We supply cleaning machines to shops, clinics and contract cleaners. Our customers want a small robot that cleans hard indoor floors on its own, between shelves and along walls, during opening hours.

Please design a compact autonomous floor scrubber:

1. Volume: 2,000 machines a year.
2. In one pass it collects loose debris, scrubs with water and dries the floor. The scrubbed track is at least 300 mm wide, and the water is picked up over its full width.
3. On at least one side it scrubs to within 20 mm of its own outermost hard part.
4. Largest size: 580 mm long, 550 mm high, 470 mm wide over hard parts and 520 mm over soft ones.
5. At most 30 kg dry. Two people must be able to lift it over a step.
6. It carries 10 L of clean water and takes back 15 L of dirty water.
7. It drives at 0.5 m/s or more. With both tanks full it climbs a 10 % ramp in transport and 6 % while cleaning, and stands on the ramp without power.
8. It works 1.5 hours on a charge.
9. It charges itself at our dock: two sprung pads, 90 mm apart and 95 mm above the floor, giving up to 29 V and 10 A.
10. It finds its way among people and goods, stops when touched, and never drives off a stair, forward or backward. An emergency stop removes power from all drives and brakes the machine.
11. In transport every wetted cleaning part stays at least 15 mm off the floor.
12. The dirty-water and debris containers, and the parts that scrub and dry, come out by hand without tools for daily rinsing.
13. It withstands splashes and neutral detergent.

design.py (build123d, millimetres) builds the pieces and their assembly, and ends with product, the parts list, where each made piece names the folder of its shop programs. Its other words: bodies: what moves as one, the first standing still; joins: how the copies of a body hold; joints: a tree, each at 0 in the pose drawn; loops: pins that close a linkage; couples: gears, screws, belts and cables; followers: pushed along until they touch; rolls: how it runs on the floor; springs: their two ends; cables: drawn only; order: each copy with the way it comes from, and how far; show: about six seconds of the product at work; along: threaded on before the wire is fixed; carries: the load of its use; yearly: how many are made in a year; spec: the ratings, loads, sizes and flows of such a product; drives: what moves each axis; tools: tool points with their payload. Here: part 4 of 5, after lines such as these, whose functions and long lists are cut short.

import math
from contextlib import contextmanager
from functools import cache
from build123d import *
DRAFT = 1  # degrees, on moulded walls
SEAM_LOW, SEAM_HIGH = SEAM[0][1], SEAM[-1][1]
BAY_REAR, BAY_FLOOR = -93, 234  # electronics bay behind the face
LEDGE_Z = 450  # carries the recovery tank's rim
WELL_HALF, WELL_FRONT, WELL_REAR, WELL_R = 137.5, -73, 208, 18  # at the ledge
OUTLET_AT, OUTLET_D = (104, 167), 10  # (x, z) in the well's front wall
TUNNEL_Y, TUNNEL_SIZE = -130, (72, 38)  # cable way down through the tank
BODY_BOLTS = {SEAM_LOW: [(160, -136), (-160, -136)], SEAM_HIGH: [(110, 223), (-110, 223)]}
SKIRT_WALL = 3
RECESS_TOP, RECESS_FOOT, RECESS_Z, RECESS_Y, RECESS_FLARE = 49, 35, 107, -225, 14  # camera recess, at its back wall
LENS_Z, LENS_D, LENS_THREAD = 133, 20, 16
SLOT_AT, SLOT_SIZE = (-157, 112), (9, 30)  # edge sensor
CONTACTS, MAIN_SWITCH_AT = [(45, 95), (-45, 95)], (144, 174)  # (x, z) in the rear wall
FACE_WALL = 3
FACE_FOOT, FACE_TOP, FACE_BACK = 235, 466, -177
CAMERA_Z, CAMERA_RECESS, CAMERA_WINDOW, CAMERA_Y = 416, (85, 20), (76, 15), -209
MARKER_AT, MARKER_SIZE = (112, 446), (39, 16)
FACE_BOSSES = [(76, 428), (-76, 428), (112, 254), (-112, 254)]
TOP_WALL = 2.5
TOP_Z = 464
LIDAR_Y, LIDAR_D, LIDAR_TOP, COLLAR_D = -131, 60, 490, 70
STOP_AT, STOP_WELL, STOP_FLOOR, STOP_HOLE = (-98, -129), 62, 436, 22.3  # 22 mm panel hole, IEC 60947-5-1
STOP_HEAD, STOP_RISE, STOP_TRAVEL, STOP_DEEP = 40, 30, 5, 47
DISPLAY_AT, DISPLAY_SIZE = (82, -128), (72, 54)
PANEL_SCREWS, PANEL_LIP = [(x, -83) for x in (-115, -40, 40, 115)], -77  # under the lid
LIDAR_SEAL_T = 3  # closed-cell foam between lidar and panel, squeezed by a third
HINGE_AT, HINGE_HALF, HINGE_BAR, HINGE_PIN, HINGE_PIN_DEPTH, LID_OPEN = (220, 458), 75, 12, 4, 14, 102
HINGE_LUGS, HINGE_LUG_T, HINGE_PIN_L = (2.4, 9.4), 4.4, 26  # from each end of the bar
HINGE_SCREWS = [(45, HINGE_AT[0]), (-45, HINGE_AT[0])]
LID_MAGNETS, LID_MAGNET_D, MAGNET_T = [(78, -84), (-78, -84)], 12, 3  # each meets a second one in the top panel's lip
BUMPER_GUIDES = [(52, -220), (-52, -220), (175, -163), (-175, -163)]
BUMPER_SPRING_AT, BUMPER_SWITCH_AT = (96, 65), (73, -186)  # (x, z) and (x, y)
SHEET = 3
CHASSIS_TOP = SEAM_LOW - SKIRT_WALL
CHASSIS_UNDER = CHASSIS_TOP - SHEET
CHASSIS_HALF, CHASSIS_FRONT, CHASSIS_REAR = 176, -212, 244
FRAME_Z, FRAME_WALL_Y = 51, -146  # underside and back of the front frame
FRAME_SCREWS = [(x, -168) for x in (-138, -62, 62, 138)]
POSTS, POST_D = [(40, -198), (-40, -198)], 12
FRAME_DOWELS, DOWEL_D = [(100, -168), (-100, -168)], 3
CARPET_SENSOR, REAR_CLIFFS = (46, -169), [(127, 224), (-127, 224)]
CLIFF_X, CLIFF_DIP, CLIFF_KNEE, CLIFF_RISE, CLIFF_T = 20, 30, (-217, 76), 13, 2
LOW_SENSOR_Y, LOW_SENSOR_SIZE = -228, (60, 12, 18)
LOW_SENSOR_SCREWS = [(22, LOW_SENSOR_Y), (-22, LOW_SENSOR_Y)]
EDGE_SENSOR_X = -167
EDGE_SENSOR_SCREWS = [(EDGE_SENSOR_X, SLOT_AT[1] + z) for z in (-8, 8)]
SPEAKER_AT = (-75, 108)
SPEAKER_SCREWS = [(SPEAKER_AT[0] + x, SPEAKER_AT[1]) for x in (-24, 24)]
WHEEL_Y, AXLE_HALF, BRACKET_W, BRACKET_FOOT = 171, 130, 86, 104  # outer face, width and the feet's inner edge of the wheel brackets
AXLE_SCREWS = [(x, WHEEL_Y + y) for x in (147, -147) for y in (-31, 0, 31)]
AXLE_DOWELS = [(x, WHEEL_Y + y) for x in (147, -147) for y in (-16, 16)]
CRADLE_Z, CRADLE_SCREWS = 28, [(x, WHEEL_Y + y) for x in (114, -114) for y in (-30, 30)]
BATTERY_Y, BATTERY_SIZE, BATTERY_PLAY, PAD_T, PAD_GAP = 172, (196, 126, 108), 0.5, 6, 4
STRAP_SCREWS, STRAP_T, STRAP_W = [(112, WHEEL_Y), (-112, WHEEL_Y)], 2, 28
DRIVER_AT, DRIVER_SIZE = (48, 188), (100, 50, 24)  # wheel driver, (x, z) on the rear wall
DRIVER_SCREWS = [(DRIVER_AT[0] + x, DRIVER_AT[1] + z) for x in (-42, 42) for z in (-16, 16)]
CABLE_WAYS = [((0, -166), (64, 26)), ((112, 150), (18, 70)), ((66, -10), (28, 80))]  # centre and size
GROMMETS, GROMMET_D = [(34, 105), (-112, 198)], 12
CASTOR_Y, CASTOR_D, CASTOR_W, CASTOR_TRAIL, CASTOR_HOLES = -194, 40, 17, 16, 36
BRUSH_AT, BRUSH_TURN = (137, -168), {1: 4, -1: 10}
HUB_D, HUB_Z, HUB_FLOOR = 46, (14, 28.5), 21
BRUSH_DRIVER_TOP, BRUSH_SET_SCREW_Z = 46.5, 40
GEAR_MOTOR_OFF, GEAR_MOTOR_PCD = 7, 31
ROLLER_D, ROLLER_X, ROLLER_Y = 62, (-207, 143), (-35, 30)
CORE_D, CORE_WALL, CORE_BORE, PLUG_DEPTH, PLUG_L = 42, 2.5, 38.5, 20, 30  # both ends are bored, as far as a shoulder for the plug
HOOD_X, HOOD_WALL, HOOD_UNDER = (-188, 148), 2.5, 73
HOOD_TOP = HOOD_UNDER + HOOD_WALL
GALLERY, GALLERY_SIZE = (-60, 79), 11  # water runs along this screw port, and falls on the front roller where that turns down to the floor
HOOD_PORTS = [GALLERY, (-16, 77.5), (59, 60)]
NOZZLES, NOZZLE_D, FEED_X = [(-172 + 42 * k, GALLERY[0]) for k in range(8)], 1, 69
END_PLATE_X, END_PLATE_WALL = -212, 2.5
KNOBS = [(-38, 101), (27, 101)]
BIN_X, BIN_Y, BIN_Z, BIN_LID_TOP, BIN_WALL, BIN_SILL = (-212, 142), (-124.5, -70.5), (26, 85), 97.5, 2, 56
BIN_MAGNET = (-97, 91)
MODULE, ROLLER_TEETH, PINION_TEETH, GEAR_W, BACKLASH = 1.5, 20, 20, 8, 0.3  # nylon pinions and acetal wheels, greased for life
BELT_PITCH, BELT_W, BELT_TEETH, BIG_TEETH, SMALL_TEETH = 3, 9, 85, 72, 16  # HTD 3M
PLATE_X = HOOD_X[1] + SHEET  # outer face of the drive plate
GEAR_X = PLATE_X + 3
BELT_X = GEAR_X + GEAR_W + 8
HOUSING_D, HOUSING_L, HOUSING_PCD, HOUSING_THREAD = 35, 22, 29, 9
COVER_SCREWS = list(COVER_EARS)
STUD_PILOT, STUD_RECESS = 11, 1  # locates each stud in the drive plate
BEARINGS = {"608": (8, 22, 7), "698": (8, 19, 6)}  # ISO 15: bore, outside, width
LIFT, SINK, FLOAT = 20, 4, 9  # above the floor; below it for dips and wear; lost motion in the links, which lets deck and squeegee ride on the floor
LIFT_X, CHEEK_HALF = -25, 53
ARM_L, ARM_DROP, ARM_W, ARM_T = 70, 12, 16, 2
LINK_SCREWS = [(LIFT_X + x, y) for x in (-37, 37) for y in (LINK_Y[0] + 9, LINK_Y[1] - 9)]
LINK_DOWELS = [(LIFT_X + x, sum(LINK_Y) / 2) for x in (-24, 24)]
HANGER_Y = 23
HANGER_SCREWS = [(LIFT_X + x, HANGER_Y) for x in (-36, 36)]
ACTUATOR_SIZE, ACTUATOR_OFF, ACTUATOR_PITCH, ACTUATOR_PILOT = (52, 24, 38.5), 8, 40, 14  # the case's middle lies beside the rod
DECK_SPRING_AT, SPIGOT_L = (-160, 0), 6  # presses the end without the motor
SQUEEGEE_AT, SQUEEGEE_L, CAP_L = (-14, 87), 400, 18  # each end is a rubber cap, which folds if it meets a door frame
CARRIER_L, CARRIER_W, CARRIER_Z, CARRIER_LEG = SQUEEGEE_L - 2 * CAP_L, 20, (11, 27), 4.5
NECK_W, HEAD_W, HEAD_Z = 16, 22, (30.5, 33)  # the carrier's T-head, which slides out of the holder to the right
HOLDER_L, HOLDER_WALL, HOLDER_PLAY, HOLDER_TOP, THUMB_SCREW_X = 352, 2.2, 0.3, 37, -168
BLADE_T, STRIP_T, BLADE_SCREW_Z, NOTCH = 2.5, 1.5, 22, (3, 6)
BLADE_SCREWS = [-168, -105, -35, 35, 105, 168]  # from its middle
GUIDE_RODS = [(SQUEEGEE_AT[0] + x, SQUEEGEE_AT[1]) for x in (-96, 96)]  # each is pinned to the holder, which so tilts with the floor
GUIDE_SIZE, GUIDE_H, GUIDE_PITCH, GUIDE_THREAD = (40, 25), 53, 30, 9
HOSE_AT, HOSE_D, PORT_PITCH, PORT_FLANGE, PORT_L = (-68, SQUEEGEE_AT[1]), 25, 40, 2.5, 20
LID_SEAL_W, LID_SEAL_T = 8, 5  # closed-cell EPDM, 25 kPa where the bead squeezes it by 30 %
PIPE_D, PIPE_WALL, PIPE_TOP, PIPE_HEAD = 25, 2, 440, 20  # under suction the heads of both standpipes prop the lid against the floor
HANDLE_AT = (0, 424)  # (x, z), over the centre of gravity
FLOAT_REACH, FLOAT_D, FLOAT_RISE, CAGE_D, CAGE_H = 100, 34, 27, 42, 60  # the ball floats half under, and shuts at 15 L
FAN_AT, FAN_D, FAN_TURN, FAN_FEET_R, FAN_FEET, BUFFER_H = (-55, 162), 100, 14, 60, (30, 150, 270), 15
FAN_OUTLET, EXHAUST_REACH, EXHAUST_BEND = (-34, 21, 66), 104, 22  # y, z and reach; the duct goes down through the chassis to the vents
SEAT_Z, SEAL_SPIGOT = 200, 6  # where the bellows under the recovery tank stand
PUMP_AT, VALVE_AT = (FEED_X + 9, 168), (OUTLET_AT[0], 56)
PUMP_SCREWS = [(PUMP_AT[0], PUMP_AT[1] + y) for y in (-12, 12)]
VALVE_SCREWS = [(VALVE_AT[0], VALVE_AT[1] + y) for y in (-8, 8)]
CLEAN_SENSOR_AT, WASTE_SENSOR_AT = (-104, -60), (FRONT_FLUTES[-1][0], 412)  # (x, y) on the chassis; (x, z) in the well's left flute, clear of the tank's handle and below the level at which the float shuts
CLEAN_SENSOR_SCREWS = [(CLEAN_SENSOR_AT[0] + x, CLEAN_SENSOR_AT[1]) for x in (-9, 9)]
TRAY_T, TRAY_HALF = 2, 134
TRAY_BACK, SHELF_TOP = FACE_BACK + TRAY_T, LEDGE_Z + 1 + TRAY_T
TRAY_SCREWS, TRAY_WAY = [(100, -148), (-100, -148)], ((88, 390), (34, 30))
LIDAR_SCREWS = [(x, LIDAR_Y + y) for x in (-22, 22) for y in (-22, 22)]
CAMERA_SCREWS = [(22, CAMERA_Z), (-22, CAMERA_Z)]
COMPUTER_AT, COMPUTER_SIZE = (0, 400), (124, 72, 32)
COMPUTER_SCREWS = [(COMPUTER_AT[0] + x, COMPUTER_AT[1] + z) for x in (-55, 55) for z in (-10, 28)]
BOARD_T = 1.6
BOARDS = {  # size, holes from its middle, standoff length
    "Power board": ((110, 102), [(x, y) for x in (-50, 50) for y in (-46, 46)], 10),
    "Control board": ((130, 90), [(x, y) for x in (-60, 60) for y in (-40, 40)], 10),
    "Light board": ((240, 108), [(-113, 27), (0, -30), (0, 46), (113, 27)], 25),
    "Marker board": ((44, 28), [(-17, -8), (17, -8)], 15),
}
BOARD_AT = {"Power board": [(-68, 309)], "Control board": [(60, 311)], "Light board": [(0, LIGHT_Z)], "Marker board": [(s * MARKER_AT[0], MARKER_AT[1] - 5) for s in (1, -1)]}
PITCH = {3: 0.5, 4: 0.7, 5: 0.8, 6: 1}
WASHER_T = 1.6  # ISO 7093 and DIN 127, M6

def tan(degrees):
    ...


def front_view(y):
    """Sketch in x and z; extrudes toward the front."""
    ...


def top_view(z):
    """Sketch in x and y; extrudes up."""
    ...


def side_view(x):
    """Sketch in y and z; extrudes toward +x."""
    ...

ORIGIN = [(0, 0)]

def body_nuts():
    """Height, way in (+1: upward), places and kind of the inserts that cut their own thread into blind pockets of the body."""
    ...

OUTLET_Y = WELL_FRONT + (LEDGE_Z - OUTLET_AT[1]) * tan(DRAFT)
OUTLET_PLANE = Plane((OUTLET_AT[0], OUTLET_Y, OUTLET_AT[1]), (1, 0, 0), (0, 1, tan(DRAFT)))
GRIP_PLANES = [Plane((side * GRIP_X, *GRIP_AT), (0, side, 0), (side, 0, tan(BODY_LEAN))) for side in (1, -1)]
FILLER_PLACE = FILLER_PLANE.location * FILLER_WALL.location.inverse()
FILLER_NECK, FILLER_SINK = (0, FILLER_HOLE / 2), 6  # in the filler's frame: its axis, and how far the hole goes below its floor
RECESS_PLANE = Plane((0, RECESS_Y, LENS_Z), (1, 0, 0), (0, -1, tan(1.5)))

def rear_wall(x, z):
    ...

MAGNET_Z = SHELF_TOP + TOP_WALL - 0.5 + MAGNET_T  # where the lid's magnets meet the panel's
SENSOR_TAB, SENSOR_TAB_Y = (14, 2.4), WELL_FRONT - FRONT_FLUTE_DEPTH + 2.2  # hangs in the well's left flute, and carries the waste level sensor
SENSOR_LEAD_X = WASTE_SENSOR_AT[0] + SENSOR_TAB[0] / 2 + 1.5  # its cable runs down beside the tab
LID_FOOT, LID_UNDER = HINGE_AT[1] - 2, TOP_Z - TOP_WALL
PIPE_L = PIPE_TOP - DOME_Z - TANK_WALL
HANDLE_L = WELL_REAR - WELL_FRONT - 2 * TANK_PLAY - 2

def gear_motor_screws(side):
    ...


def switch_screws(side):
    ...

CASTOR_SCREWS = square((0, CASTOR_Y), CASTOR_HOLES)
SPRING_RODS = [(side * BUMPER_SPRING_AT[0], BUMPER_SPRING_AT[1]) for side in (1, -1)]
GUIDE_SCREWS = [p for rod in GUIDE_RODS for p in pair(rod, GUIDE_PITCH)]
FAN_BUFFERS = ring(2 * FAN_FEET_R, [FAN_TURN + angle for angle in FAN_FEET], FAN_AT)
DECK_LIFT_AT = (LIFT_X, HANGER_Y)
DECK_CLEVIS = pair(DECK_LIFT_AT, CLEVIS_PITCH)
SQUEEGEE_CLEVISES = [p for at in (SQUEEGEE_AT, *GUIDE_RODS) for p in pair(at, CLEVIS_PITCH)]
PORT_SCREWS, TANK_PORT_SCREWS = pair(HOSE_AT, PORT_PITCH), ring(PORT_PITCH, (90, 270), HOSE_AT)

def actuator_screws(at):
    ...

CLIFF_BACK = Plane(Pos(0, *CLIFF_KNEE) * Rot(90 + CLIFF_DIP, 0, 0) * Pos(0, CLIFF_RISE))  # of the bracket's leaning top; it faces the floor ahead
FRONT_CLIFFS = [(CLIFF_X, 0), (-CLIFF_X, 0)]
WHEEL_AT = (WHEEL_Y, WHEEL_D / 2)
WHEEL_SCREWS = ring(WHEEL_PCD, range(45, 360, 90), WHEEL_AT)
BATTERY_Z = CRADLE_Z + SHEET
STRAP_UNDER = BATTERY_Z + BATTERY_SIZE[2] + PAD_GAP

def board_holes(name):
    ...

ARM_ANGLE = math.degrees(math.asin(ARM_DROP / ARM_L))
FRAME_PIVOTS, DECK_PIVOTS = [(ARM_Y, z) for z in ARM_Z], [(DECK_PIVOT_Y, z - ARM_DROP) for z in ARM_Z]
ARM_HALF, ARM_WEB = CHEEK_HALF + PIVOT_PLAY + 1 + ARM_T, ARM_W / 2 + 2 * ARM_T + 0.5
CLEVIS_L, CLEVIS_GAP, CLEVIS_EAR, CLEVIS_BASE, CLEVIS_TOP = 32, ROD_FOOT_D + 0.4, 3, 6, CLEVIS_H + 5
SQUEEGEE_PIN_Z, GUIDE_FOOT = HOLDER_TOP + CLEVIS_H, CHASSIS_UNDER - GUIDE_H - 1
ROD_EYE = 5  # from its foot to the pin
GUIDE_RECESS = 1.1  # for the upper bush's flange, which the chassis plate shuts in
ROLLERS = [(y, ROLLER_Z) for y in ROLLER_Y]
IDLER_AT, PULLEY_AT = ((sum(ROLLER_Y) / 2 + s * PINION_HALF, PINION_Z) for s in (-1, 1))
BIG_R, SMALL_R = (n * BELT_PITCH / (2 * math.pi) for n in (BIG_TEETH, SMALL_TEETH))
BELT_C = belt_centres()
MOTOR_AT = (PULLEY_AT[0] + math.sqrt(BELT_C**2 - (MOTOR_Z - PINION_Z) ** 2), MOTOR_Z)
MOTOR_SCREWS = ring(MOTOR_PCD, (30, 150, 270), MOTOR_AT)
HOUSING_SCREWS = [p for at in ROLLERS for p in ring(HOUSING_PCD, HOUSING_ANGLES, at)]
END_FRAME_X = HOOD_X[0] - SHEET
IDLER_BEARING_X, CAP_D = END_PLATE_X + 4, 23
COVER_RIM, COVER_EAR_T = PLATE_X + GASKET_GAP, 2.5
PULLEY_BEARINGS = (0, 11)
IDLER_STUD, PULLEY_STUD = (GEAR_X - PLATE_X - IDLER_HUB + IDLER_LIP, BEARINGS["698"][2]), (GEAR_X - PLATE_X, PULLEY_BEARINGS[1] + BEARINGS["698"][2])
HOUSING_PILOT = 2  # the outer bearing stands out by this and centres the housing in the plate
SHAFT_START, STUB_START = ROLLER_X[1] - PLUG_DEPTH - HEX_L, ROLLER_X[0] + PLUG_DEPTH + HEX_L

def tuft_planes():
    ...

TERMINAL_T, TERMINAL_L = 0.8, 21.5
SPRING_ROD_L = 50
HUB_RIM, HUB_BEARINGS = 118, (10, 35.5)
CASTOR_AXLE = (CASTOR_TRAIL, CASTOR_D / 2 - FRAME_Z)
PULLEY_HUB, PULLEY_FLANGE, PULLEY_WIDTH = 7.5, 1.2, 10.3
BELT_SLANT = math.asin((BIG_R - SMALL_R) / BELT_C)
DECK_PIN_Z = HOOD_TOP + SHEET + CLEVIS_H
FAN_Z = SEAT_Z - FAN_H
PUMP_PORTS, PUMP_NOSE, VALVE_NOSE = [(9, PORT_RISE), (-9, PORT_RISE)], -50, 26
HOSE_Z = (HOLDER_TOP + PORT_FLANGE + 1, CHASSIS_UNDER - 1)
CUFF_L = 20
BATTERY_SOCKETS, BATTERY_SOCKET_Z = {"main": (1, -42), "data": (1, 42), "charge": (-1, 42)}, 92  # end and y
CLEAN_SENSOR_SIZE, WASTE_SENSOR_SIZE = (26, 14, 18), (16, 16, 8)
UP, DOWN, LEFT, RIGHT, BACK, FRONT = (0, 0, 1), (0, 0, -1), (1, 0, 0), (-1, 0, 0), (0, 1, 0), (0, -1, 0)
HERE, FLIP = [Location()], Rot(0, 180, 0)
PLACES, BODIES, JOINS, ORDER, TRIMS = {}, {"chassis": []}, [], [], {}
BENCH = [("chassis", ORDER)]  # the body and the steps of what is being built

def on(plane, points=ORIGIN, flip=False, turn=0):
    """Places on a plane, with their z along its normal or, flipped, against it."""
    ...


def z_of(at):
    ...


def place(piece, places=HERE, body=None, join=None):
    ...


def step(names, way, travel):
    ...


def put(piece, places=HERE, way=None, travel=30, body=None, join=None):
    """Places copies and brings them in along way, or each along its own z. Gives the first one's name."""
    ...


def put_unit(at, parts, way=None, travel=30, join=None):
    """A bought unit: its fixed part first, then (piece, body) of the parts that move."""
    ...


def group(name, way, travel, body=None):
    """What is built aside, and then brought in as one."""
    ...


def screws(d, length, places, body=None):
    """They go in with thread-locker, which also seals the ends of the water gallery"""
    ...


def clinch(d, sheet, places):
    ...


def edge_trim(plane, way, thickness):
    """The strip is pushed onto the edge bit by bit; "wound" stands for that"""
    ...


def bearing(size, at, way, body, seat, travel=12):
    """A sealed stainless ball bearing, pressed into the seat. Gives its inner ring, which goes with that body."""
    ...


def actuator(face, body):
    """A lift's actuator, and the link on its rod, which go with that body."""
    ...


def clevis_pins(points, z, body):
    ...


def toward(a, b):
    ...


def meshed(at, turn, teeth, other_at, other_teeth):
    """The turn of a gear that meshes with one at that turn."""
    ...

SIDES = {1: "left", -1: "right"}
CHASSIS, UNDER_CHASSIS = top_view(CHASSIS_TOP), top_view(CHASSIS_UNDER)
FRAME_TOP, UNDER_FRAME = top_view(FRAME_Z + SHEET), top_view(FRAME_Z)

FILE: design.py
FRAME_WALL, BEHIND_FRAME = front_view(FRAME_WALL_Y - SHEET), front_view(FRAME_WALL_Y)

# ---- Chassis plate, with pump, valve, wheel driver and the deck's actuator ----
plate = put("Chassis plate")
clinch(4, plate, on(UNDER_CHASSIS, FAN_BUFFERS, True))
clinch(3, plate, on(UNDER_CHASSIS, TANK_PORT_SCREWS, True))
put(f"Standoff M3x{SPIGOT_L}", on(CHASSIS, [DECK_SPRING_AT], True), UP, SPIGOT_L + 2, join=(plate, "press"))  # self-clinching; it centres the deck's spring
put("Spring pin", on(CHASSIS, FRAME_DOWELS + AXLE_DOWELS + LINK_DOWELS), travel=12, join=(plate, "press"))
for way in CABLE_WAYS:
    edge_trim(CHASSIS, way, SHEET)
put("Grommet", on(CHASSIS, GROMMETS), travel=9, join=(plate, "snap"))
put("Clean level sensor", on(CHASSIS, [CLEAN_SENSOR_AT]))
screws(3, 8, on(UNDER_CHASSIS, CLEAN_SENSOR_SCREWS, True))
port = put("Tank port", on(CHASSIS, [HOSE_AT], turn=90))
screws(3, 8, on(CHASSIS.offset(PORT_FLANGE), TANK_PORT_SCREWS))
put("Port seal", on(top_view(SEAT_Z), [HOSE_AT]), travel=10, join=(port, "press"))
actuator(on(CHASSIS, [DECK_LIFT_AT])[0], "deck lift")
screws(4, 8, on(UNDER_CHASSIS, actuator_screws(DECK_LIFT_AT), True))
put("Pump", on(CHASSIS, [PUMP_AT]), travel=80)
put("Valve", on(CHASSIS, [VALVE_AT]), travel=80)
screws(4, 8, on(UNDER_CHASSIS, PUMP_SCREWS + VALVE_SCREWS, True))
put("Wheel driver", on(front_view(CHASSIS_REAR - SHEET), [DRIVER_AT]), LEFT, 190)
screws(4, 8, on(front_view(CHASSIS_REAR), DRIVER_SCREWS, True))
put("Cliff sensor", on(UNDER_CHASSIS, REAR_CLIFFS, True))
put("Nut M8", on(CHASSIS, REAR_CLIFFS), travel=26)

# ---- Front frame, with castor, brush motors, sensors and bumper ----
BRUSH_PLACES = {side: Pos(side * BRUSH_AT[0], BRUSH_AT[1]) * Rot(0, 0, BRUSH_TURN[side]) for side in SIDES}
with group("front frame", DOWN, 130):
    frame = put("Front frame")
    clinch(4, frame, on(FRAME_TOP, CASTOR_SCREWS))
    clinch(5, frame, on(FRAME_TOP, BUMPER_GUIDES) + on(top_view(CHASSIS_UNDER - SHEET), FRAME_SCREWS, True))
    clinch(3, frame, on(UNDER_FRAME, switch_screws(1) + switch_screws(-1), True))
    put("Speaker", on(FRAME_WALL, [SPEAKER_AT]), travel=100)
    put("Edge sensor", on(FRAME_WALL, [(EDGE_SENSOR_X - 4, SLOT_AT[1])]), travel=100)
    screws(3, 8, on(BEHIND_FRAME, SPEAKER_SCREWS + EDGE_SENSOR_SCREWS, True))
    for side, name in SIDES.items():
        put_unit(on(FRAME_TOP, [(side * BUMPER_SWITCH_AT[0], BUMPER_SWITCH_AT[1])])[0], ["Bumper switch"], travel=20)
        BENCH[-1][1][-1]["put"] += place("Switch plunger", on(front_view(BUMPER_SWITCH_AT[1]), [(side * BUMPER_SWITCH_AT[0], FRAME_Z + SHEET + 5)]), f"{name} plunger")
        screws(3, 16, on(FRAME_TOP.offset(10), switch_screws(side)))
        at = BRUSH_PLACES[side]
        step(place("Gear motor", on(FRAME_TOP, [(side * BRUSH_AT[0], BRUSH_AT[1])], True)) + place("Gear motor shaft", [at * Pos(0, 0, FRAME_Z + SHEET) * FLIP], f"{name} brush"), UP, 24)
        screws(3, 6, on(UNDER_FRAME, gear_motor_screws(side), True))
        put("Brush driver", [at * Pos(0, 0, HUB_FLOOR)], DOWN, 20, f"{name} brush")
        put("Set screw", [at * Pos(0, 6.5, BRUSH_SET_SCREW_Z) * Rot(-90, 0, 0)], travel=6, body=f"{name} brush")
    put("Carpet sensor", on(UNDER_FRAME, [CARPET_SENSOR], True))
    put("Nut M8", on(FRAME_TOP, [CARPET_SENSOR]), travel=26)
    with group("cliff bracket", UP, 60):
        put("Cliff bracket")
        put("Cliff sensor", on(CLIFF_BACK.offset(CLIFF_T), FRONT_CLIFFS))
        put("Nut M8", on(CLIFF_BACK, FRONT_CLIFFS, True), travel=26)
    put("Low-obstacle sensor", on(FRAME_TOP.offset(CLIFF_T), [(0, LOW_SENSOR_Y)]), FRONT)
    screws(3, 10, on(UNDER_FRAME, LOW_SENSOR_SCREWS, True))
    put("Frame post", on(FRAME_TOP, POSTS), travel=110)
    screws(5, 12, on(UNDER_FRAME, POSTS, True))
    at = on(UNDER_FRAME, [(0, CASTOR_Y)])[0]
    put_unit(at, ["Castor plate", ("Castor fork", "castor fork")], DOWN)
    BENCH[-1][1][-1]["put"] += place("Castor wheel", [at * Pos(0, *CASTOR_AXLE) * Rot(0, 90, 0)], "castor wheel")
    screws(4, 8, on(UNDER_FRAME.offset(-2), CASTOR_SCREWS, True))
    put("Spring rod", on(FRAME_WALL, SPRING_RODS), travel=100)
    screws(3, 10, on(BEHIND_FRAME, SPRING_RODS, True))
    put("Bumper spring", on(FRAME_WALL, SPRING_RODS), travel=100)
    with group("bumper", FRONT, 120, "bumper"):  # its lugs press the springs together
        put("Bumper strip", way=FRONT, travel=130, join=(put("Bumper carrier"), "glue"))
    put("Shoulder screw", on(UNDER_FRAME, BUMPER_GUIDES, True), travel=14)
screws(5, 10, on(CHASSIS, FRAME_SCREWS))
screws(5, 12, on(CHASSIS, POSTS))

# ---- Wheel brackets, with the hub motors ----
for side, name in SIDES.items():
    with group(f"{name} drive", DOWN, 160):
        near = lambda spots: [p for p in spots if p[0] * side > 0]
        bracket = put("Wheel bracket", [Pos(0, WHEEL_Y) * Rot(0, 0, 90 - 90 * side) * Pos(0, -WHEEL_Y)])
        clinch(5, bracket, on(top_view(CHASSIS_UNDER - SHEET), near(AXLE_SCREWS), True) + on(top_view(BATTERY_Z + SHEET), near(CRADLE_SCREWS)))
        at, wheel = on(side_view(side * AXLE_HALF), [WHEEL_AT], side < 0)[0], f"{name} wheel"
        put_unit(at, ["Hub stator", ("Hub rotor", wheel), ("Tyre", wheel)], travel=60)
        BENCH[-1][1][-1]["put"] += place("Hub bearing", [at * Pos(0, 0, z) for z in HUB_BEARINGS], wheel)
        screws(6, 10, on(side_view(side * (AXLE_HALF - SHEET)), WHEEL_SCREWS, side > 0))
screws(5, 10, on(CHASSIS, AXLE_SCREWS))

# ---- Brush deck ----
BELT_TURN = toward(PULLEY_AT, MOTOR_AT)
BELT_RUN = BELT_C * math.cos(BELT_SLANT)
PULLEY_TURN = BELT_TURN + 90 + math.degrees(BELT_PITCH / 2 / BIG_R - BELT_SLANT)
MOTOR_TURN = BELT_TURN + 90 - math.degrees(BELT_SLANT + (BELT_PITCH / 2 - BELT_RUN) % BELT_PITCH / SMALL_R)
IDLER_TURN = meshed(PULLEY_AT, PULLEY_TURN, PINION_TEETH, IDLER_AT, PINION_TEETH)
ROLLER_TURNS = {
    "front roller": (ROLLERS[0], meshed(IDLER_AT, IDLER_TURN, PINION_TEETH, ROLLERS[0], ROLLER_TEETH)),
    "rear roller": (ROLLERS[1], meshed(PULLEY_AT, PULLEY_TURN, PINION_TEETH, ROLLERS[1], ROLLER_TEETH)),
}
PLATE_OUT, PLATE_IN = side_view(PLATE_X), side_view(HOOD_X[1])
BIN_END = Plane((BIN_X[1] - (BIN_MAGNET[1] - BIN_Z[1]) * tan(DRAFT), *BIN_MAGNET), (0, 1, 0), (1, 0, tan(DRAFT)))


def on_roller(name, x, flip=False):
    at, turn = ROLLER_TURNS[name]
    return on(side_view(x), [at], turn=turn)[0] * Rot(0, 180 * flip, 0)


def pivots(points, half):
    return [at for side in SIDES for at in on(side_view(LIFT_X + side * half), points, side < 0)]

with group("deck", DOWN, 160, "deck"):
    hood = put("Roller hood")
    put("Elbow", on(top_view(GALLERY[1] + GALLERY_SIZE / 2), [(FEED_X, GALLERY[0])], turn=90), travel=8)
    put("Spring rod", on(top_view(HOOD_TOP), [DECK_SPRING_AT]))
    screws(3, 10, on(top_view(HOOD_UNDER), [DECK_SPRING_AT], True))
    put("Deck spring", on(top_view(HOOD_TOP), [DECK_SPRING_AT]), travel=SPRING_ROD_L + 2)
    with group("hanger", UP, 60):
        hanger = put("Deck hanger")
        clinch(4, hanger, on(top_view(HOOD_TOP + SHEET), HANGER_SCREWS))
        clinch(5, hanger, [at * FLIP for at in pivots(DECK_PIVOTS, CHEEK_HALF - SHEET)])
    screws(4, 8, on(top_view(HOOD_UNDER), HANGER_SCREWS, True))
    put("Clevis", on(top_view(HOOD_TOP + SHEET), [DECK_LIFT_AT]))
    screws(4, 12, on(top_view(HOOD_UNDER), DECK_CLEVIS, True))
    for name, pivot, end in zip(("lower arm", "upper arm"), FRAME_PIVOTS, DECK_PIVOTS):
        with group(name, UP, 60, name):
            arm = put("Lift arm", [Pos(LIFT_X, *pivot) * Rot(-ARM_ANGLE, 0, 0)])
            put("Bush", [at * FLIP for at in pivots([pivot, end], ARM_HALF - ARM_T)], travel=7, join=(arm, "press"))
    put("Pivot screw", pivots(DECK_PIVOTS, CHEEK_HALF), travel=16)
    with group("link bracket", UP, 60, "chassis"):
        bracket = put("Link bracket")
        clinch(5, bracket, on(top_view(CHASSIS_UNDER - SHEET), LINK_SCREWS, True) + [at * FLIP for at in pivots(FRAME_PIVOTS, CHEEK_HALF - SHEET)])
    put("Pivot screw", pivots(FRAME_PIVOTS, CHEEK_HALF), travel=16, body="chassis")
    with group("drive plate", LEFT, 110):
        drive = put("Drive plate")
        clinch(5, drive, on(PLATE_IN, [IDLER_AT, PULLEY_AT], True))
        clinch(3, drive, on(PLATE_IN, COVER_SCREWS, True))
        put("Bin magnet", on(PLATE_IN, [BIN_MAGNET], True), join=(drive, "glue"))
        for name, (at, _) in ROLLER_TURNS.items():
            with group(f"{name} housing", RIGHT, 30):
                housing = put("Bearing housing", on(PLATE_IN, [at], True))
                with group(f"{name} shaft", RIGHT, 45):  # pressed together on an anvil under the inner ring, then into the housing by the outer ring
                    inner = bearing("608", on_roller(name, HOOD_X[1] - HOUSING_L), RIGHT, name, housing)
                    put("Roller shaft", [on_roller(name, SHAFT_START)], RIGHT, 45, name, (inner, "press"))
                bearing("608", on_roller(name, HOOD_X[1] + HOUSING_PILOT - BEARINGS["608"][2]), LEFT, name, housing, 25)  # a flat sleeve bears on both rings; housing and shaft are backed
        screws(3, 10, on(PLATE_OUT, HOUSING_SCREWS))
        motor = on(PLATE_IN, [MOTOR_AT], turn=MOTOR_TURN)[0]
        step(place("Brush motor", on(PLATE_IN, [MOTOR_AT])) + place("Brush motor shaft", [motor], "brush motor"), RIGHT, 30)
        screws(3, 8, on(PLATE_OUT, MOTOR_SCREWS))
    screws(5, 12, on(PLATE_OUT, HOOD_PORTS))
    for name in ROLLER_TURNS:
        put("Roller gear", [on_roller(name, GEAR_X)], travel=20, body=name)
        at = on_roller(name, GEAR_X + GEAR_W + 0.05)
        put("E-clip 6", [at], z_of(at * Rot(0, -90, 0)), 12, name)
    with group("idler", LEFT, 20, "idler"):
        gear = put("Idler gear", on(side_view(GEAR_X), [IDLER_AT], turn=IDLER_TURN))
        bearing("698", on(PLATE_OUT.offset(IDLER_STUD[0]), [IDLER_AT])[0], LEFT, "deck", gear)
        put("Idler stud", on(PLATE_OUT.offset(-STUD_RECESS), [IDLER_AT]), RIGHT, 12, "deck")
    screws(5, 14, on(PLATE_OUT.offset(sum(IDLER_STUD)), [IDLER_AT]))
    with group("pulley", LEFT, 30, "pulley"):
        at = on(side_view(GEAR_X), [PULLEY_AT], turn=PULLEY_TURN)[0]
        gear = put("Pulley gear", [at])
        bearing("698", at, RIGHT, "deck", gear)
        put("Pulley stud", on(PLATE_OUT.offset(-STUD_RECESS), [PULLEY_AT]), RIGHT, 24, "deck")
        put("Bearing spacer", [at * Pos(0, 0, BEARINGS["698"][2])], LEFT, 16, "deck")
        bearing("698", at * Pos(0, 0, PULLEY_BEARINGS[1]), LEFT, "deck", gear)
    screws(5, 25, on(PLATE_OUT.offset(sum(PULLEY_STUD)), [PULLEY_AT]))
    at = motor * Pos(0, 0, BELT_X - HOOD_X[1] - PULLEY_HUB - PULLEY_FLANGE - PULLEY_WIDTH / 2)
    put("Motor pulley", [at], travel=25, body="brush motor")
    put("Set screw", [at * Pos(6, 0, PULLEY_HUB / 2) * Rot(0, 90, 0)], travel=6, body="brush motor")
    BENCH[-1][1].append({"put": place("Belt", on(side_view(BELT_X), [PULLEY_AT], turn=BELT_TURN)), "in_place": "wound"})  # slid on slack, then tensioned by the motor's slots
    put("Cover gasket", on(PLATE_OUT), travel=35, join=(drive, "glue"))
    put("Belt cover", way=LEFT, travel=35)
    screws(3, 10, on(side_view(COVER_RIM + COVER_EAR_T), COVER_SCREWS))
    with group("end frame", RIGHT, 20):
        clinch(5, put("End frame"), on(side_view(HOOD_X[0]), KNOBS))
    screws(5, 12, on(side_view(END_FRAME_X), HOOD_PORTS, True))
screws(5, 10, on(CHASSIS, LINK_SCREWS))
clevis_pins([DECK_LIFT_AT], DECK_PIN_Z, "deck")

# ---- Squeegee holder, with its lift and the hose; fan ----
HOLDER = top_view(HOLDER_TOP)
for k, rod in enumerate(GUIDE_RODS, 1):
    with group(f"guide {k}", DOWN, 130):
        guide = put("Squeegee guide", on(UNDER_CHASSIS, [rod]))
        put("Rod bush", on(UNDER_CHASSIS.offset(-GUIDE_RECESS), [rod]) + on(UNDER_CHASSIS.offset(-GUIDE_H), [rod], True), travel=10, join=(guide, "press"))
screws(4, 10, on(CHASSIS, GUIDE_SCREWS))
with group("squeegee holder", DOWN, 170, "squeegee"):
    put("Squeegee holder", [Pos(*SQUEEGEE_AT)])
    put("Clevis", on(HOLDER, [SQUEEGEE_AT, *GUIDE_RODS]))
    put("Countersunk screw M4x10", on(top_view(HEAD_Z[1]), SQUEEGEE_CLEVISES, True), travel=12)
    nozzle = put("Hose port", on(HOLDER, [HOSE_AT]))
    screws(3, 6, on(HOLDER.offset(PORT_FLANGE), PORT_SCREWS))
    for k, rod in enumerate(GUIDE_RODS, 1):
        put("Guide rod", on(top_view(SQUEEGEE_PIN_Z - ROD_EYE), [rod]), body=f"guide rod {k}")
    with group("squeegee actuator", UP, 30):
        actuator(on(UNDER_CHASSIS.offset(-ACTUATOR_SIZE[2]), [SQUEEGEE_AT])[0], "squeegee lift")
    clevis_pins([SQUEEGEE_AT, *GUIDE_RODS], SQUEEGEE_PIN_Z, "squeegee")
    put("Squeegee spring", on(HOLDER.offset(CLEVIS_TOP), GUIDE_RODS), travel=110)
    cuffs = place("Hose cuff", on(top_view(HOSE_Z[0]), [HOSE_AT]), join=(nozzle, "press")) + place("Hose cuff", on(top_view(HOSE_Z[1] - CUFF_L), [HOSE_AT]), "chassis", (port, "press"))
    with group("hose", UP, 30):
        step(cuffs + place("Suction hose", on(top_view(HOSE_Z[0] + CUFF_L), [HOSE_AT])), UP, 30)
        put("Hose clamp", on(top_view(HOSE_Z[0] + 4), [HOSE_AT]), DOWN, join=(cuffs[0], "clamp"))
        put("Hose clamp", on(top_view(HOSE_Z[1] - 12), [HOSE_AT]), UP, body="chassis", join=(cuffs[1], "clamp"))
screws(4, 8, on(CHASSIS, actuator_screws(SQUEEGEE_AT)))
for k, rod in enumerate(GUIDE_RODS, 1):
    put("E-clip 8", on(CHASSIS.offset(SINK + 0.05), [rod], turn=90), FRONT, 14, f"guide rod {k}")
put("Buffer", on(CHASSIS, FAN_BUFFERS), travel=10)
with group("fan", UP, 30):
    at = on(top_view(FAN_Z), [FAN_AT], turn=FAN_TURN)[0]
    fan, _ = put_unit(at, ["Fan housing", ("Fan impeller", "impeller")])
    collar = at * Pos(10 - FAN_OUTLET[2], *FAN_OUTLET[:2]) * Rot(0, -90, 0)
    with group("exhaust", z_of(collar), 15):
        elbow = put("Exhaust elbow", [at], join=(fan, "press"))
        put("Hose clamp", [collar], z_of(collar * FLIP), 15, join=(elbow, "clamp"))
    put("Port seal", on(top_view(SEAT_Z), [FAN_AT]), travel=10, join=(fan, "press"))
ORDER[-1] = {"put": ["@fan"], "path": [[0, 0, 20], [0, -3, 0], [0, 0, 70]]}  # round the lip of the chassis' rear wall
screws(4, 8, on(CHASSIS.offset(BUFFER_H + 3), FAN_BUFFERS))

# ---- Skirt and body ----
with group("skirt", UP, 240):
    skirt = put("Skirt")
    put("Sensor window", way=BACK, travel=12, join=(skirt, "press"))  # its flange also lies on an adhesive tape made for PP
    put("Front camera", on(RECESS_PLANE))
    put("Nut M16", on(RECESS_PLANE.offset(-SKIRT_WALL), flip=True), travel=22)
    inside = lambda spots, depth=0: [rear_wall(*p).offset(-SKIRT_WALL - depth).location * FLIP * Rot(0, 0, -90) for p in spots]
    put("Main switch", [rear_wall(*MAIN_SWITCH_AT).location])
    put("Nut M20", inside([MAIN_SWITCH_AT]), travel=26)
    put("Charging contact", [rear_wall(*p).location for p in CONTACTS])
    for name, depth in (("Washer", 0), ("Ring terminal", WASHER_T), ("Spring washer", WASHER_T + TERMINAL_T), ("Nut M6", 2 * WASHER_T + TERMINAL_T)):
        put(name, inside(CONTACTS, depth), travel=12)
with group("body", UP, 90):
    tank = put("Body tank")
    for z, way, spots, nut in body_nuts():
        put(nut, on(top_view(z), spots, way > 0), travel=22)
    put("Well nut", on(top_view(LEDGE_Z), HINGE_SCREWS), travel=22, join=(tank, "crimp"))
    put("Grip", [plane.location for plane in GRIP_PLANES], join=(tank, "weld"))
    pocket = put("Filler pocket", [FILLER_PLACE], travel=55, join=(tank, "weld"))
    put("Strainer", on(OUTLET_PLANE), travel=20, join=(tank, "weld"))
    put("Filler plug", [FILLER_PLACE * Pos(*FILLER_NECK)], travel=60, join=(pocket, "snap"))
screws(6, 16, on(UNDER_CHASSIS, BODY_BOLTS[SEAM_LOW], True) + on(top_view(SEAM_HIGH - SKIRT_WALL - SHEET), BODY_BOLTS[SEAM_HIGH], True))

# ---- Electronics tray, face and top panel ----
TRAY_FRONT, TRAY_REAR = front_view(FACE_BACK), front_view(TRAY_BACK)
FORWARD_BOARDS = ("Light board", "Marker board")
TAB_FACE = Plane((WASTE_SENSOR_AT[0], SENSOR_TAB_Y + SENSOR_TAB[1] / 2 - (SHELF_TOP - WASTE_SENSOR_AT[1]) * tan(0.5), WASTE_SENSOR_AT[1]), LEFT, (0, 1, -tan(0.5)))


def board_plane(name, rise=0):
    """The board's underside, or that far toward its parts."""
    length = BOARDS[name][2] + rise
    return TRAY_REAR.offset(length) if name in FORWARD_BOARDS else TRAY_FRONT.offset(-length)


with group("head", UP, 240):
    tray = put("Tray")
    edge_trim(TRAY_FRONT, TRAY_WAY, TRAY_T)
    for name, (_, _, length) in BOARDS.items():
        rear = name not in FORWARD_BOARDS
        put(f"Standoff M3x{length}", on(TRAY_FRONT if rear else TRAY_REAR, board_holes(name), rear), FRONT if rear else BACK, length + 2, join=(tray, "press"))
    put_unit(on(top_view(SHELF_TOP), [(0, LIDAR_Y)])[0], ["Lidar base", ("Lidar head", "lidar")])
    screws(3, 6, on(top_view(SHELF_TOP - TRAY_T), LIDAR_SCREWS, True))
    put("Depth camera", on(TRAY_FRONT, [(0, CAMERA_Z)]))
    screws(3, 8, on(TRAY_REAR, CAMERA_SCREWS, True))
    put("Computer", on(TRAY_REAR, [COMPUTER_AT], True), travel=110)
    screws(3, 8, on(TRAY_FRONT, COMPUTER_SCREWS))
    for name in BOARDS:
        rear = name not in FORWARD_BOARDS
        put(name, on(board_plane(name), BOARD_AT[name], rear), travel=100)
        screws(3, 6, on(board_plane(name, BOARD_T), board_holes(name), rear))
    with group("face", FRONT, 60):
        face = put("Face cover")
        put("Insert", on(TRAY_FRONT, FACE_BOSSES, True), travel=10, join=(face, "press"))  # knurled, and pressed in hot
        put("Light guide", way=BACK, travel=70, join=(face, "glue"))
        put("Marker lens", [Location(), Pos(0, 0, 2 * MARKER_AT[1]) * FLIP], BACK, 40, join=(face, "glue"))
        put("Camera window", on(front_view(CAMERA_Y + FACE_WALL), [(0, CAMERA_Z)]), join=(face, "glue"))
    screws(4, 8, on(TRAY_REAR, FACE_BOSSES, True))
screws(4, 12, on(top_view(BAY_FLOOR + 1 + TRAY_T), TRAY_SCREWS))
with group("top panel", UP, 110):
    panel = put("Top panel")
    put("Display", on(top_view(TOP_Z - 1.2), [DISPLAY_AT]), join=(panel, "glue"))
    put("Lid magnet", on(top_view(MAGNET_Z - MAGNET_T), LID_MAGNETS), join=(panel, "glue"))
    put("Lidar seal", on(top_view(TOP_Z - TOP_WALL - LIDAR_SEAL_T), [(0, LIDAR_Y)]), DOWN, join=(panel, "glue"))
    put("Waste level sensor", on(TAB_FACE), join=(panel, "glue"))
    at = on(top_view(STOP_FLOOR), [STOP_AT])[0]
    put_unit(at, ["Stop body", ("Stop head", "stop button")], travel=45)
    put("Nut M22", [at * Pos(0, 0, -TOP_WALL) * FLIP], travel=14)
    put("Stop contacts", [at], DOWN, 10)
screws(4, 12, on(top_view(SHELF_TOP + TOP_WALL), PANEL_SCREWS))

# ---- Recovery tank and lid ----
FLOAT_AT = (FAN_AT[0] + FLOAT_REACH, FAN_AT[1], PIPE_TOP - CAGE_H + 2 + FLOAT_D / 2)
with group("recovery tank", UP, 300):
    tub = put("Recovery tank", join=(tank, "rests"))
    riser, vent = (put("Standpipe", on(top_view(PIPE_TOP - PIPE_L), [at]), travel=240, join=(tub, "weld")) for at in (HOSE_AT, FAN_AT))
    put("Tank handle", on(front_view((WELL_FRONT + WELL_REAR + HANDLE_L) / 2), [HANDLE_AT]), travel=HANDLE_L + 10, join=(tub, "weld"))
    put("Basket", on(top_view(PIPE_TOP), [HOSE_AT]), travel=70, join=(riser, "rests"))
    with group("float valve", UP, 100):
        step(cage := place("Float cage", on(top_view(PIPE_TOP), [FAN_AT]), join=(vent, "press")) + place("Float ball", [Pos(FLOAT_AT)], "float"), UP, 100)
        put("Hose clamp", on(top_view(PIPE_TOP - 14), [FAN_AT], turn=180), DOWN, 60, join=(cage[0], "clamp"))
        put("Demister", [Pos(*FLOAT_AT[:2], PIPE_TOP - CAGE_H)], DOWN, 60, join=(cage[0], "press"))
with group("lid", UP, 30, "lid"):
    lid = put("Lid")
    put("Lid lip", join=(lid, "glue"))
    put("Lid seal", [Pos(0, 0, LID_UNDER - LID_SEAL_T)], DOWN, join=(lid, "glue"))
    put("Lid magnet", on(top_view(MAGNET_Z), LID_MAGNETS), DOWN, join=(lid, "glue"))  # 2 x 30 N against 30 N from the seal; the suction then holds it shut
    bar = put("Hinge bar", [Pos(0, HINGE_AT[0], LEDGE_Z + 1)], DOWN, body="chassis")
    put("Hinge pin", [on(side_view(side * (HINGE_HALF - HINGE_PIN_DEPTH + 1)), [HINGE_AT], side < 0)[0] for side in SIDES], travel=HINGE_PIN_L + 2, body="chassis", join=(bar, "press"))
put("Countersunk screw M4x25", on(top_view(LEDGE_Z + 1 + HINGE_BAR), HINGE_SCREWS), travel=27)

# ---- What is changed with the covers on: battery, rollers, end plate, bin, squeegee and side brushes ----
with group("battery", DOWN, 130):
    put("Battery cradle")
    put("Battery", [Pos(0, BATTERY_Y, BATTERY_Z)], travel=130)
    with group("strap", UP, 130):
        strap = put("Battery strap")
        clinch(4, strap, on(top_view(BATTERY_Z + STRAP_T), STRAP_SCREWS))
        put("Battery pad", [Pos(0, WHEEL_Y, STRAP_UNDER - PAD_T)], DOWN, 120, join=(strap, "glue"))
    screws(4, 8, on(top_view(CRADLE_Z), STRAP_SCREWS, True))
screws(5, 10, on(top_view(CRADLE_Z), CRADLE_SCREWS, True))
for name in ROLLER_TURNS:
    with group(name, RIGHT, 370, name):
        core = put("Roller core", [on_roller(name, ROLLER_X[0])])
        put("Roller plug", [on_roller(name, ROLLER_X[0] + PLUG_DEPTH)], RIGHT, 55, join=(core, "glue"))
        put("Roller plug", [on_roller(name, ROLLER_X[1] - PLUG_DEPTH, True)], LEFT, 55, join=(core, "glue"))
        put("Roller bristles", [on_roller(name, ROLLER_X[0])], RIGHT, 355, join=(core, "glue"))
with group("end plate", RIGHT, 60, "deck"):
    end_plate = put("End plate")
    for name, (at, _) in ROLLER_TURNS.items():
        stub = f"{name} stub"
        inner = bearing("608", on_roller(name, IDLER_BEARING_X), LEFT, stub, end_plate)
        put("Idler stub", [on_roller(name, STUB_START, True)], LEFT, 25, stub, (inner, "press"))
        screws(5, 8, [on_roller(name, IDLER_BEARING_X, True)], stub)
        put("Bearing cap", on(side_view(END_PLATE_X - 2), [at], True), travel=8, join=(end_plate, "press"))
put("Wing knob", on(side_view(END_FRAME_X - SHEET), KNOBS, True), travel=14, body="deck")
with group("bin", RIGHT, 370, "bin"):
    bin_lid = put("Bin lid", join=(put("Bin"), "snap"))
    put("Bin magnet", on(BIN_END), join=(bin_lid, "glue"))
x, y = SQUEEGEE_AT
with group("squeegee", RIGHT, 400, "squeegee"):
    carrier = put("Squeegee carrier", [Pos(x, y)])
    for side in SIDES:
        put("Squeegee plug", on(side_view(x + side * CARRIER_L / 2), [(y, 0)], side < 0), join=(carrier, "glue"))
    for side, name in ((-1, "Front blade"), (1, "Rear blade")):
        face = front_view(y + side * CARRIER_W / 2)
        put(name, on(face, [(x, 0)], side > 0), travel=10)
        put("Clamp strip", on(face.offset(-side * BLADE_T), [(x, 0)], side > 0), travel=10)
        screws(3, 8, on(face.offset(-side * (BLADE_T + STRIP_T)), [(x + u, BLADE_SCREW_Z) for u in BLADE_SCREWS], side > 0))
put("Thumb screw", on(HOLDER, [(x + THUMB_SCREW_X, y)]), travel=12, body="squeegee")  # a turn frees the squeegee
for side, name in SIDES.items():
    at = BRUSH_PLACES[side]
    with group(f"{name} brush", DOWN, 40, f"{name} brush"):
        hub = put("Brush hub", [at])
        put("Tuft", [at * plane.location for plane in tuft_planes()], travel=12, join=(hub, "glue"))
    put("Lock washer", [at * Pos(0, 0, HUB_FLOOR - 2.5) * FLIP], travel=8, body=f"{name} brush")
    screws(4, 10, [at * Pos(0, 0, HUB_FLOOR - 3) * FLIP], f"{name} brush")


# ======== Cables and water tubes
SOCKETS = {  # on each board, from its middle
    "Power board": {"battery": (-34, -33), "brush motor": (-10, -41), "wheels": (13, -40), "fan": (35, -41), "link": (-48, 22), "computer": (-16, 38), "stop": (30, 38)},
    "Control board": {
        "link": (58, 20), "stop": (42, 38), "battery": (28, 38), "computer": (12, 38), "right rear cliff": (0, 38), "clean level": (-14, 38), "waste level": (-25, 38), "lights": (-37, 38),
        **{name: (49 - 14 * k, -38) for k, name in enumerate(("edge", "right cliff", "right bumper", "low", "carpet", "left bumper", "left cliff", "left rear cliff"))},
        **{name: (49 - 14 * k, -26) for k, name in enumerate(("speaker", "CAN", "right brush", "deck lift", "squeegee lift", "left brush", "pump", "valve"))},
    },
    "Light board": {"in": (94, 46), "left": (112, 46), "right": (-112, 46)},
    "Marker board": {"in": (0, -6)},
}
BEND = 3.3  # radius, in diameters
LEAD, RED, WATER = "black rubber", "#b02020 plastic", "#80b8e0 plastic"
LOOPS = {-38: (-140, 315, -107), -26: (-148, 322, -100), 38: (-136, 400, -113)}  # by a socket's row: the y at which its cable rises, its top, the y at which it falls
POWER_LOOP, LANE_Z = (-139, 322, -99), CHASSIS_TOP + 7


def cable(d, finish, *corners):
    """Straight runs and round bends; a corner is (x, y, z), with its body if that is not the chassis."""
    points = [Vector(c[:3]) for c in corners]
    ways = [(b - a).normalized() for a, b in zip(points, points[1:])]
    through = []
    for corner, point, before, after in zip(corners, points, [ways[0], *ways], [*ways, ways[-1]]):
        back = BEND * d * tan(before.get_angle(after) / 2)
        for p, way in ((point - before * back, before), (point + after * back, after)):
            if not through or (p - Vector(through[-1][1])).length > 1:
                through.append([(*corner, "chassis")[3], [round(v, 2) for v in p], [round(v, 3) for v in way]])
    return {"d": d, "finish": finish, "through": through}


def socket(board, name, y, aside=0, copy=0):
    """From a board's socket straight back to that y."""
    u, v = SOCKETS[board][name]
    x, start, z = (PLACES[board][copy] * Pos(u + aside, v, BOARD_T * (board not in FORWARD_BOARDS))).position
    return (x, start, z), (x, y, z)


def trunk(board, name, x, y, aside=0):
    """From a socket through a service loop and into the tunnel at (x, y). The loops let the head be plugged in, and its fuse changed, in front of the bay."""
    rise, top, fall = POWER_LOOP if board == "Power board" else LOOPS[SOCKETS[board][name][1]]
    start, (u, _, z) = socket(board, name, rise, aside)
    return start, (u, rise, z), (u, rise, top), (u, fall, top), (u, fall, BAY_FLOOR + 44), (x, y, BAY_FLOOR + 12)


def to_rear(board, name, x, *lane, aside=0):
    """Down the tunnel at that x, and on through the (x, y) of its lane, under the recovery tank."""
    return *trunk(board, name, x, TUNNEL_Y + 6, aside), *((u, v, LANE_Z) for u, v in ((x, TUNNEL_Y + 6), (x, -62), *lane))


def to_frame(name, x, z):
    """From the control board down into the front frame, as far as that z."""
    return *trunk("Control board", name, x, -143), (x, -143, 178), (x, CABLE_WAYS[0][0][1], CHASSIS_TOP + 6), (x, CABLE_WAYS[0][0][1], z)

def to_battery(name, x, from_y, aside=0):
    """The loop beside the battery, which lets it be plugged in while it hangs below the robot."""
    side, y = BATTERY_SOCKETS[name]
    y, z, foot = BATTERY_Y + y + aside, BATTERY_Z + BATTERY_SOCKET_Z, BATTERY_Z + 145 - abs(x)
    return (x, from_y, foot), (x, y, foot), (x, y, z), (side * (BATTERY_SIZE[0] / 2 + 4), y, z)


def from_contact(k, x, aside):
    start = (PLACES["Ring terminal"][k] * Pos(TERMINAL_L - 6, 0, 2)).position
    loop = to_battery("charge", x, start.Y, aside)
    return tuple(start), (start.X, start.Y, loop[0][2]), *loop


def to_rear_cliff(side):
    x, y = side * REAR_CLIFFS[0][0], REAR_CLIFFS[0][1]
    return (x, y - 18, LANE_Z), (x, y - 18, CHASSIS_UNDER + 40), (x, y, CHASSIS_UNDER + 40), (x, y, CHASSIS_UNDER + 26)


def link(d, a, b, y):
    return cable(d, LEAD, *socket(*a, y), *socket(*b, y)[::-1])


POWER, CONTROL = "Power board", "Control board"
COMPUTER_BACK, COMPUTER_SIDE = TRAY_BACK + COMPUTER_SIZE[2] - 10, COMPUTER_SIZE[0] / 2
DRIVER_FACE = CHASSIS_REAR - SHEET - DRIVER_SIZE[2]
SWITCH_X, SWITCH_Z = MAIN_SWITCH_AT
MOTOR_CAP = (BRUSH_AT[1] - GEAR_MOTOR_OFF, FRAME_Z + SHEET + 57.3)
PORT_Z, FEED_Z, PUMP_MOUTH = OUTLET_AT[1], GALLERY[1] + 15.5, PUMP_AT[1] + PUMP_NOSE
CLIFF_TAIL = CLIFF_BACK.from_local_coords((0, 0, CLIFF_T - 26))

# Rails
#   24 V, 30 A: battery (protection board, 40 A fuse) - main switch - 30 A fuse on the power board, in 4 mm2 wire.
#   29 V, 10 A: dock contacts - the battery's charge port, whose fuse and blocking diode keep them dead away from the dock.
#       the battery reports its charge, current, temperature and the dock's voltage over CAN
#   24 V drives, 30 A: from the relay on the power board. The stop button's first contact feeds its coil and a precharge resistor; the relay closes 0.2 s later.
#       wheel driver, 15 A fuse, 2 x 7 A peak, and from it both hub motors with their encoders and brakes; it takes orders over CAN
#           its enable line runs through the stop button's second contact, which the controller also reads: without either line the springs apply the brakes
#       brush motor, 8 A fuse, limited to 6 A, and fan, 10 A fuse, 7 A, each with its own driver, a speed line and a tacho line
#       control board, 3 A fuse: four H-bridges (two side brushes, two lifts, 0.4 A each) and two low-side switches (pump, valve)
#   12 V, 3 A: converter on the power board - computer, whose USB ports feed lidar, both cameras and display.
#   5 V, 2 A: converter on the control board, fed ahead of the relay - its controller, bumper switches, four cliff sensors, two level sensors, carpet, edge and low-obstacle sensors, speaker, lights.
CABLES = [
    cable(3.5, RED, (SWITCH_X - 4, 229, SWITCH_Z), (SWITCH_X - 4, 214, SWITCH_Z), (SWITCH_X - 4, 202, 165), (SWITCH_X - 4, 180, 165), (118, 158, 165), *to_battery("main", 118, 158, 3.5)),
    cable(3.5, RED, *to_rear(POWER, "battery", 26.5, (126, 0), (126, 96), (SWITCH_X + 4, 130), (SWITCH_X + 4, 200), aside=-3.6), (SWITCH_X + 4, 214, SWITCH_Z), (SWITCH_X + 4, 229, SWITCH_Z)),
    cable(3.5, LEAD, *to_rear(POWER, "battery", 22, (121, 3), (121, 100), (114, 151), aside=3.6), *to_battery("main", 114, 151, -3.5)),
    cable(2.5, LEAD, *to_rear(CONTROL, "battery", 0, (28, 0), (28, 208), (114, 208), (114, 180)), *to_battery("data", 114, 180)),
    cable(2.8, RED, *from_contact(0, -118, -3.5)),
    cable(2.8, LEAD, *from_contact(1, -114, 3.5)),
    cable(6, LEAD, *to_rear(POWER, "wheels", -12.5, (14, 0), (14, 170)), (14, 195, 175), (14, DRIVER_FACE, 175)),
    cable(5, LEAD, *to_rear(POWER, "fan", -23, (-51, -20), (-51, 80)), (-51, FAN_AT[1] - FAN_D / 2, 166)),
    cable(5, LEAD, *to_rear(POWER, "brush motor", 12.5, (58, 0)), (58, 0, 106, "deck"), (58, MOTOR_AT[0] - 21, 106, "deck")),
    cable(5, LEAD, (DRIVER_AT[0] + DRIVER_SIZE[0] / 2, 232, 190), (116, 232, 190), (110, WHEEL_Y, 190), (110, *WHEEL_AT), (AXLE_HALF + 5, *WHEEL_AT)),
    cable(5, LEAD, (DRIVER_AT[0] - DRIVER_SIZE[0] / 2, 232, 190), (GROMMETS[1][0], 232, 190), (*GROMMETS[1], 190), (*GROMMETS[1], 135), (-110, WHEEL_Y, 100), (-110, *WHEEL_AT), (-AXLE_HALF - 5, *WHEEL_AT)),
    cable(4, LEAD, *socket(POWER, "stop", STOP_AT[1]), (STOP_AT[0] - 5, STOP_AT[1], STOP_FLOOR - STOP_DEEP)),
    cable(3, LEAD, *socket(CONTROL, "stop", -122), (STOP_AT[0] + 5, -122, 356), (STOP_AT[0] + 5, -122, STOP_FLOOR - STOP_DEEP)),
    cable(2, LEAD, *socket(CONTROL, "waste level", -104), (SENSOR_LEAD_X, -100, LEDGE_Z + 1.5), (SENSOR_LEAD_X, -77, LEDGE_Z + 1.5), (SENSOR_LEAD_X, -77, 438),
          (WASTE_SENSOR_AT[0] + 5, -74, WASTE_SENSOR_AT[1] + WASTE_SENSOR_SIZE[1] / 2)),
    link(5, (POWER, "link"), (CONTROL, "link"), -130),
    *(cable(3.5, LEAD, *socket(board, "computer", -134), (x, -134, 376), (x, COMPUTER_BACK, 376)) for board, x in ((POWER, -52), (CONTROL, 52))),
    cable(3.5, LEAD, (0, LIDAR_Y, SHELF_TOP - 5), (0, LIDAR_Y, 430), (0, COMPUTER_BACK, 430)),
    cable(3.5, LEAD, (45, -190, CAMERA_Z), (84, -190, CAMERA_Z), (84, -190, 390), (84, -162, 390), (COMPUTER_SIDE, -162, 390)),
    cable(3.5, LEAD, (*DISPLAY_AT, TOP_Z - 10.2), (*DISPLAY_AT, 412), (DISPLAY_AT[0], -160, 412), (COMPUTER_SIDE, -160, 412)),
    cable(3.5, LEAD, (0, COMPUTER_BACK, 370), (0, -139, 370), (0, -143, 200), (0, -143, 178), (0, -166, 160), (0, -166, LENS_Z - 0.6), (0, RECESS_Y + 22, LENS_Z - 0.6)),
    link(2.5, (CONTROL, "lights"), ("Light board", "in"), -144),
    *(cable(1.8, LEAD, *socket("Light board", name, -181), *socket("Marker board", "in", -181, copy=k)[::-1]) for k, name in enumerate(SIDES.values())),
    cable(3, LEAD, *to_rear(CONTROL, "deck lift", -18, (-18, HANGER_Y - ACTUATOR_SIZE[1] / 2))),
    cable(3, LEAD, *to_rear(CONTROL, "CAN", -7, (20, 0), (20, 170)), (20, 195, 175), (20, DRIVER_FACE, 175)),
    cable(3, LEAD, *to_rear(CONTROL, "squeegee lift", 3.5, (GROMMETS[0][0], 0), GROMMETS[0]), (*GROMMETS[0], 130), (SQUEEGEE_AT[0] + ACTUATOR_OFF + ACTUATOR_SIZE[0] / 2, SQUEEGEE_AT[1] + 4, 130)),
    cable(3, LEAD, *to_rear(CONTROL, "pump", 7.5, (40, 0), (40, 180)), (40, 213, 173), (PUMP_AT[0], 213, 173), (PUMP_AT[0], PUMP_AT[1] + 34, 173)),
    cable(3, LEAD, *to_rear(CONTROL, "valve", 17.5, (81, -14), (81, VALVE_AT[1])), (81, VALVE_AT[1], 190), (VALVE_AT[0] - 12, VALVE_AT[1], 190)),
    cable(2.5, LEAD, *to_rear(CONTROL, "clean level", -31, (CLEAN_SENSOR_AT[0] + CLEAN_SENSOR_SIZE[0] / 2, CLEAN_SENSOR_AT[1]))),
    cable(2.5, LEAD, *to_rear(CONTROL, "left rear cliff", -3.5, (24, 0), (24, 212)), *to_rear_cliff(1)),
    cable(2.5, LEAD, *to_rear(CONTROL, "right rear cliff", -27.5, (REAR_CLIFFS[1][0], 0)), *to_rear_cliff(-1)),
    *(cable(3, LEAD, *to_frame(f"{name} brush", side * 25, 138), (side * BRUSH_AT[0], MOTOR_CAP[0], 138), (side * BRUSH_AT[0], *MOTOR_CAP)) for side, name in SIDES.items()),
    *(cable(2.5, LEAD, *to_frame(f"{name} cliff", side * CLIFF_X, 120), (side * CLIFF_X, CLIFF_TAIL.Y, CLIFF_TAIL.Z)) for side, name in SIDES.items()),
    *(cable(2.5, LEAD, *to_frame(f"{name} bumper", side * 15, 86), (side * BUMPER_SWITCH_AT[0], -158, 82), (side * BUMPER_SWITCH_AT[0], -158, 59), (side * BUMPER_SWITCH_AT[0], BUMPER_SWITCH_AT[1] + 8, 59)) for side, name in SIDES.items()),
    cable(2.5, LEAD, *to_frame("carpet", 10, 100), (*CARPET_SENSOR, 100), (*CARPET_SENSOR, FRAME_Z + 26)),
    cable(2.5, LEAD, *to_frame("low", 5, 72), (29, -190, 68), (30, -207, 65), (42, -214, 65), (42, LOW_SENSOR_Y, 65), (LOW_SENSOR_SIZE[0] / 2, LOW_SENSOR_Y, 65)),
    cable(2.5, LEAD, *to_frame("edge", -29, 143), (-60, -158, 138), (-171, -156, 138), (-171, -156, SLOT_AT[1] + 14)),
    cable(2.5, LEAD, *to_frame("speaker", -8, SPEAKER_AT[1]), (SPEAKER_AT[0] + 29, -157, SPEAKER_AT[1])),
    cable(6, WATER, (OUTLET_AT[0], OUTLET_Y + 6, PORT_Z), (VALVE_AT[0], VALVE_AT[1] - VALVE_NOSE + 8, PORT_Z)),
    cable(6, WATER, (VALVE_AT[0], VALVE_AT[1] + VALVE_NOSE - 8, PORT_Z), (VALVE_AT[0], 93, PORT_Z), (PUMP_AT[0] + 9, 107, PORT_Z), (PUMP_AT[0] + 9, PUMP_MOUTH + 8, PORT_Z)),
    cable(6, WATER, (FEED_X, PUMP_MOUTH + 8, PORT_Z), (FEED_X, -16, PORT_Z), (FEED_X, -16, FEED_Z, "deck"), (FEED_X, GALLERY[0] + 8, FEED_Z, "deck")),
]


# ======== Pieces ========
def made(name, material, finish, **words):
    return {name: {"folder": name.lower().replace(" ", "_"), "material": material, "finish": finish, **words}}


def bought(sold_as, parts, **words):
    """A unit that is sold as such; parts: name, finish, grams and, if it has any, threads."""
    return {name: {"bought": sold_as, "finish": finish, "grams": grams, **({"threads": rest[0]} if rest else {}), **words} for name, finish, grams, *rest in parts}


def tapped(d, points, z0, z1, pitch=None, male=False):
    return [{"male": male, "d": d, "pitch": pitch or PITCH[d], "from": [*p, z0], "to": [*p, z1]} for p in points]


def threaded(d, z0, z1, pitch=None):
    return tapped(d, ORIGIN, z0, z1, pitch, True)
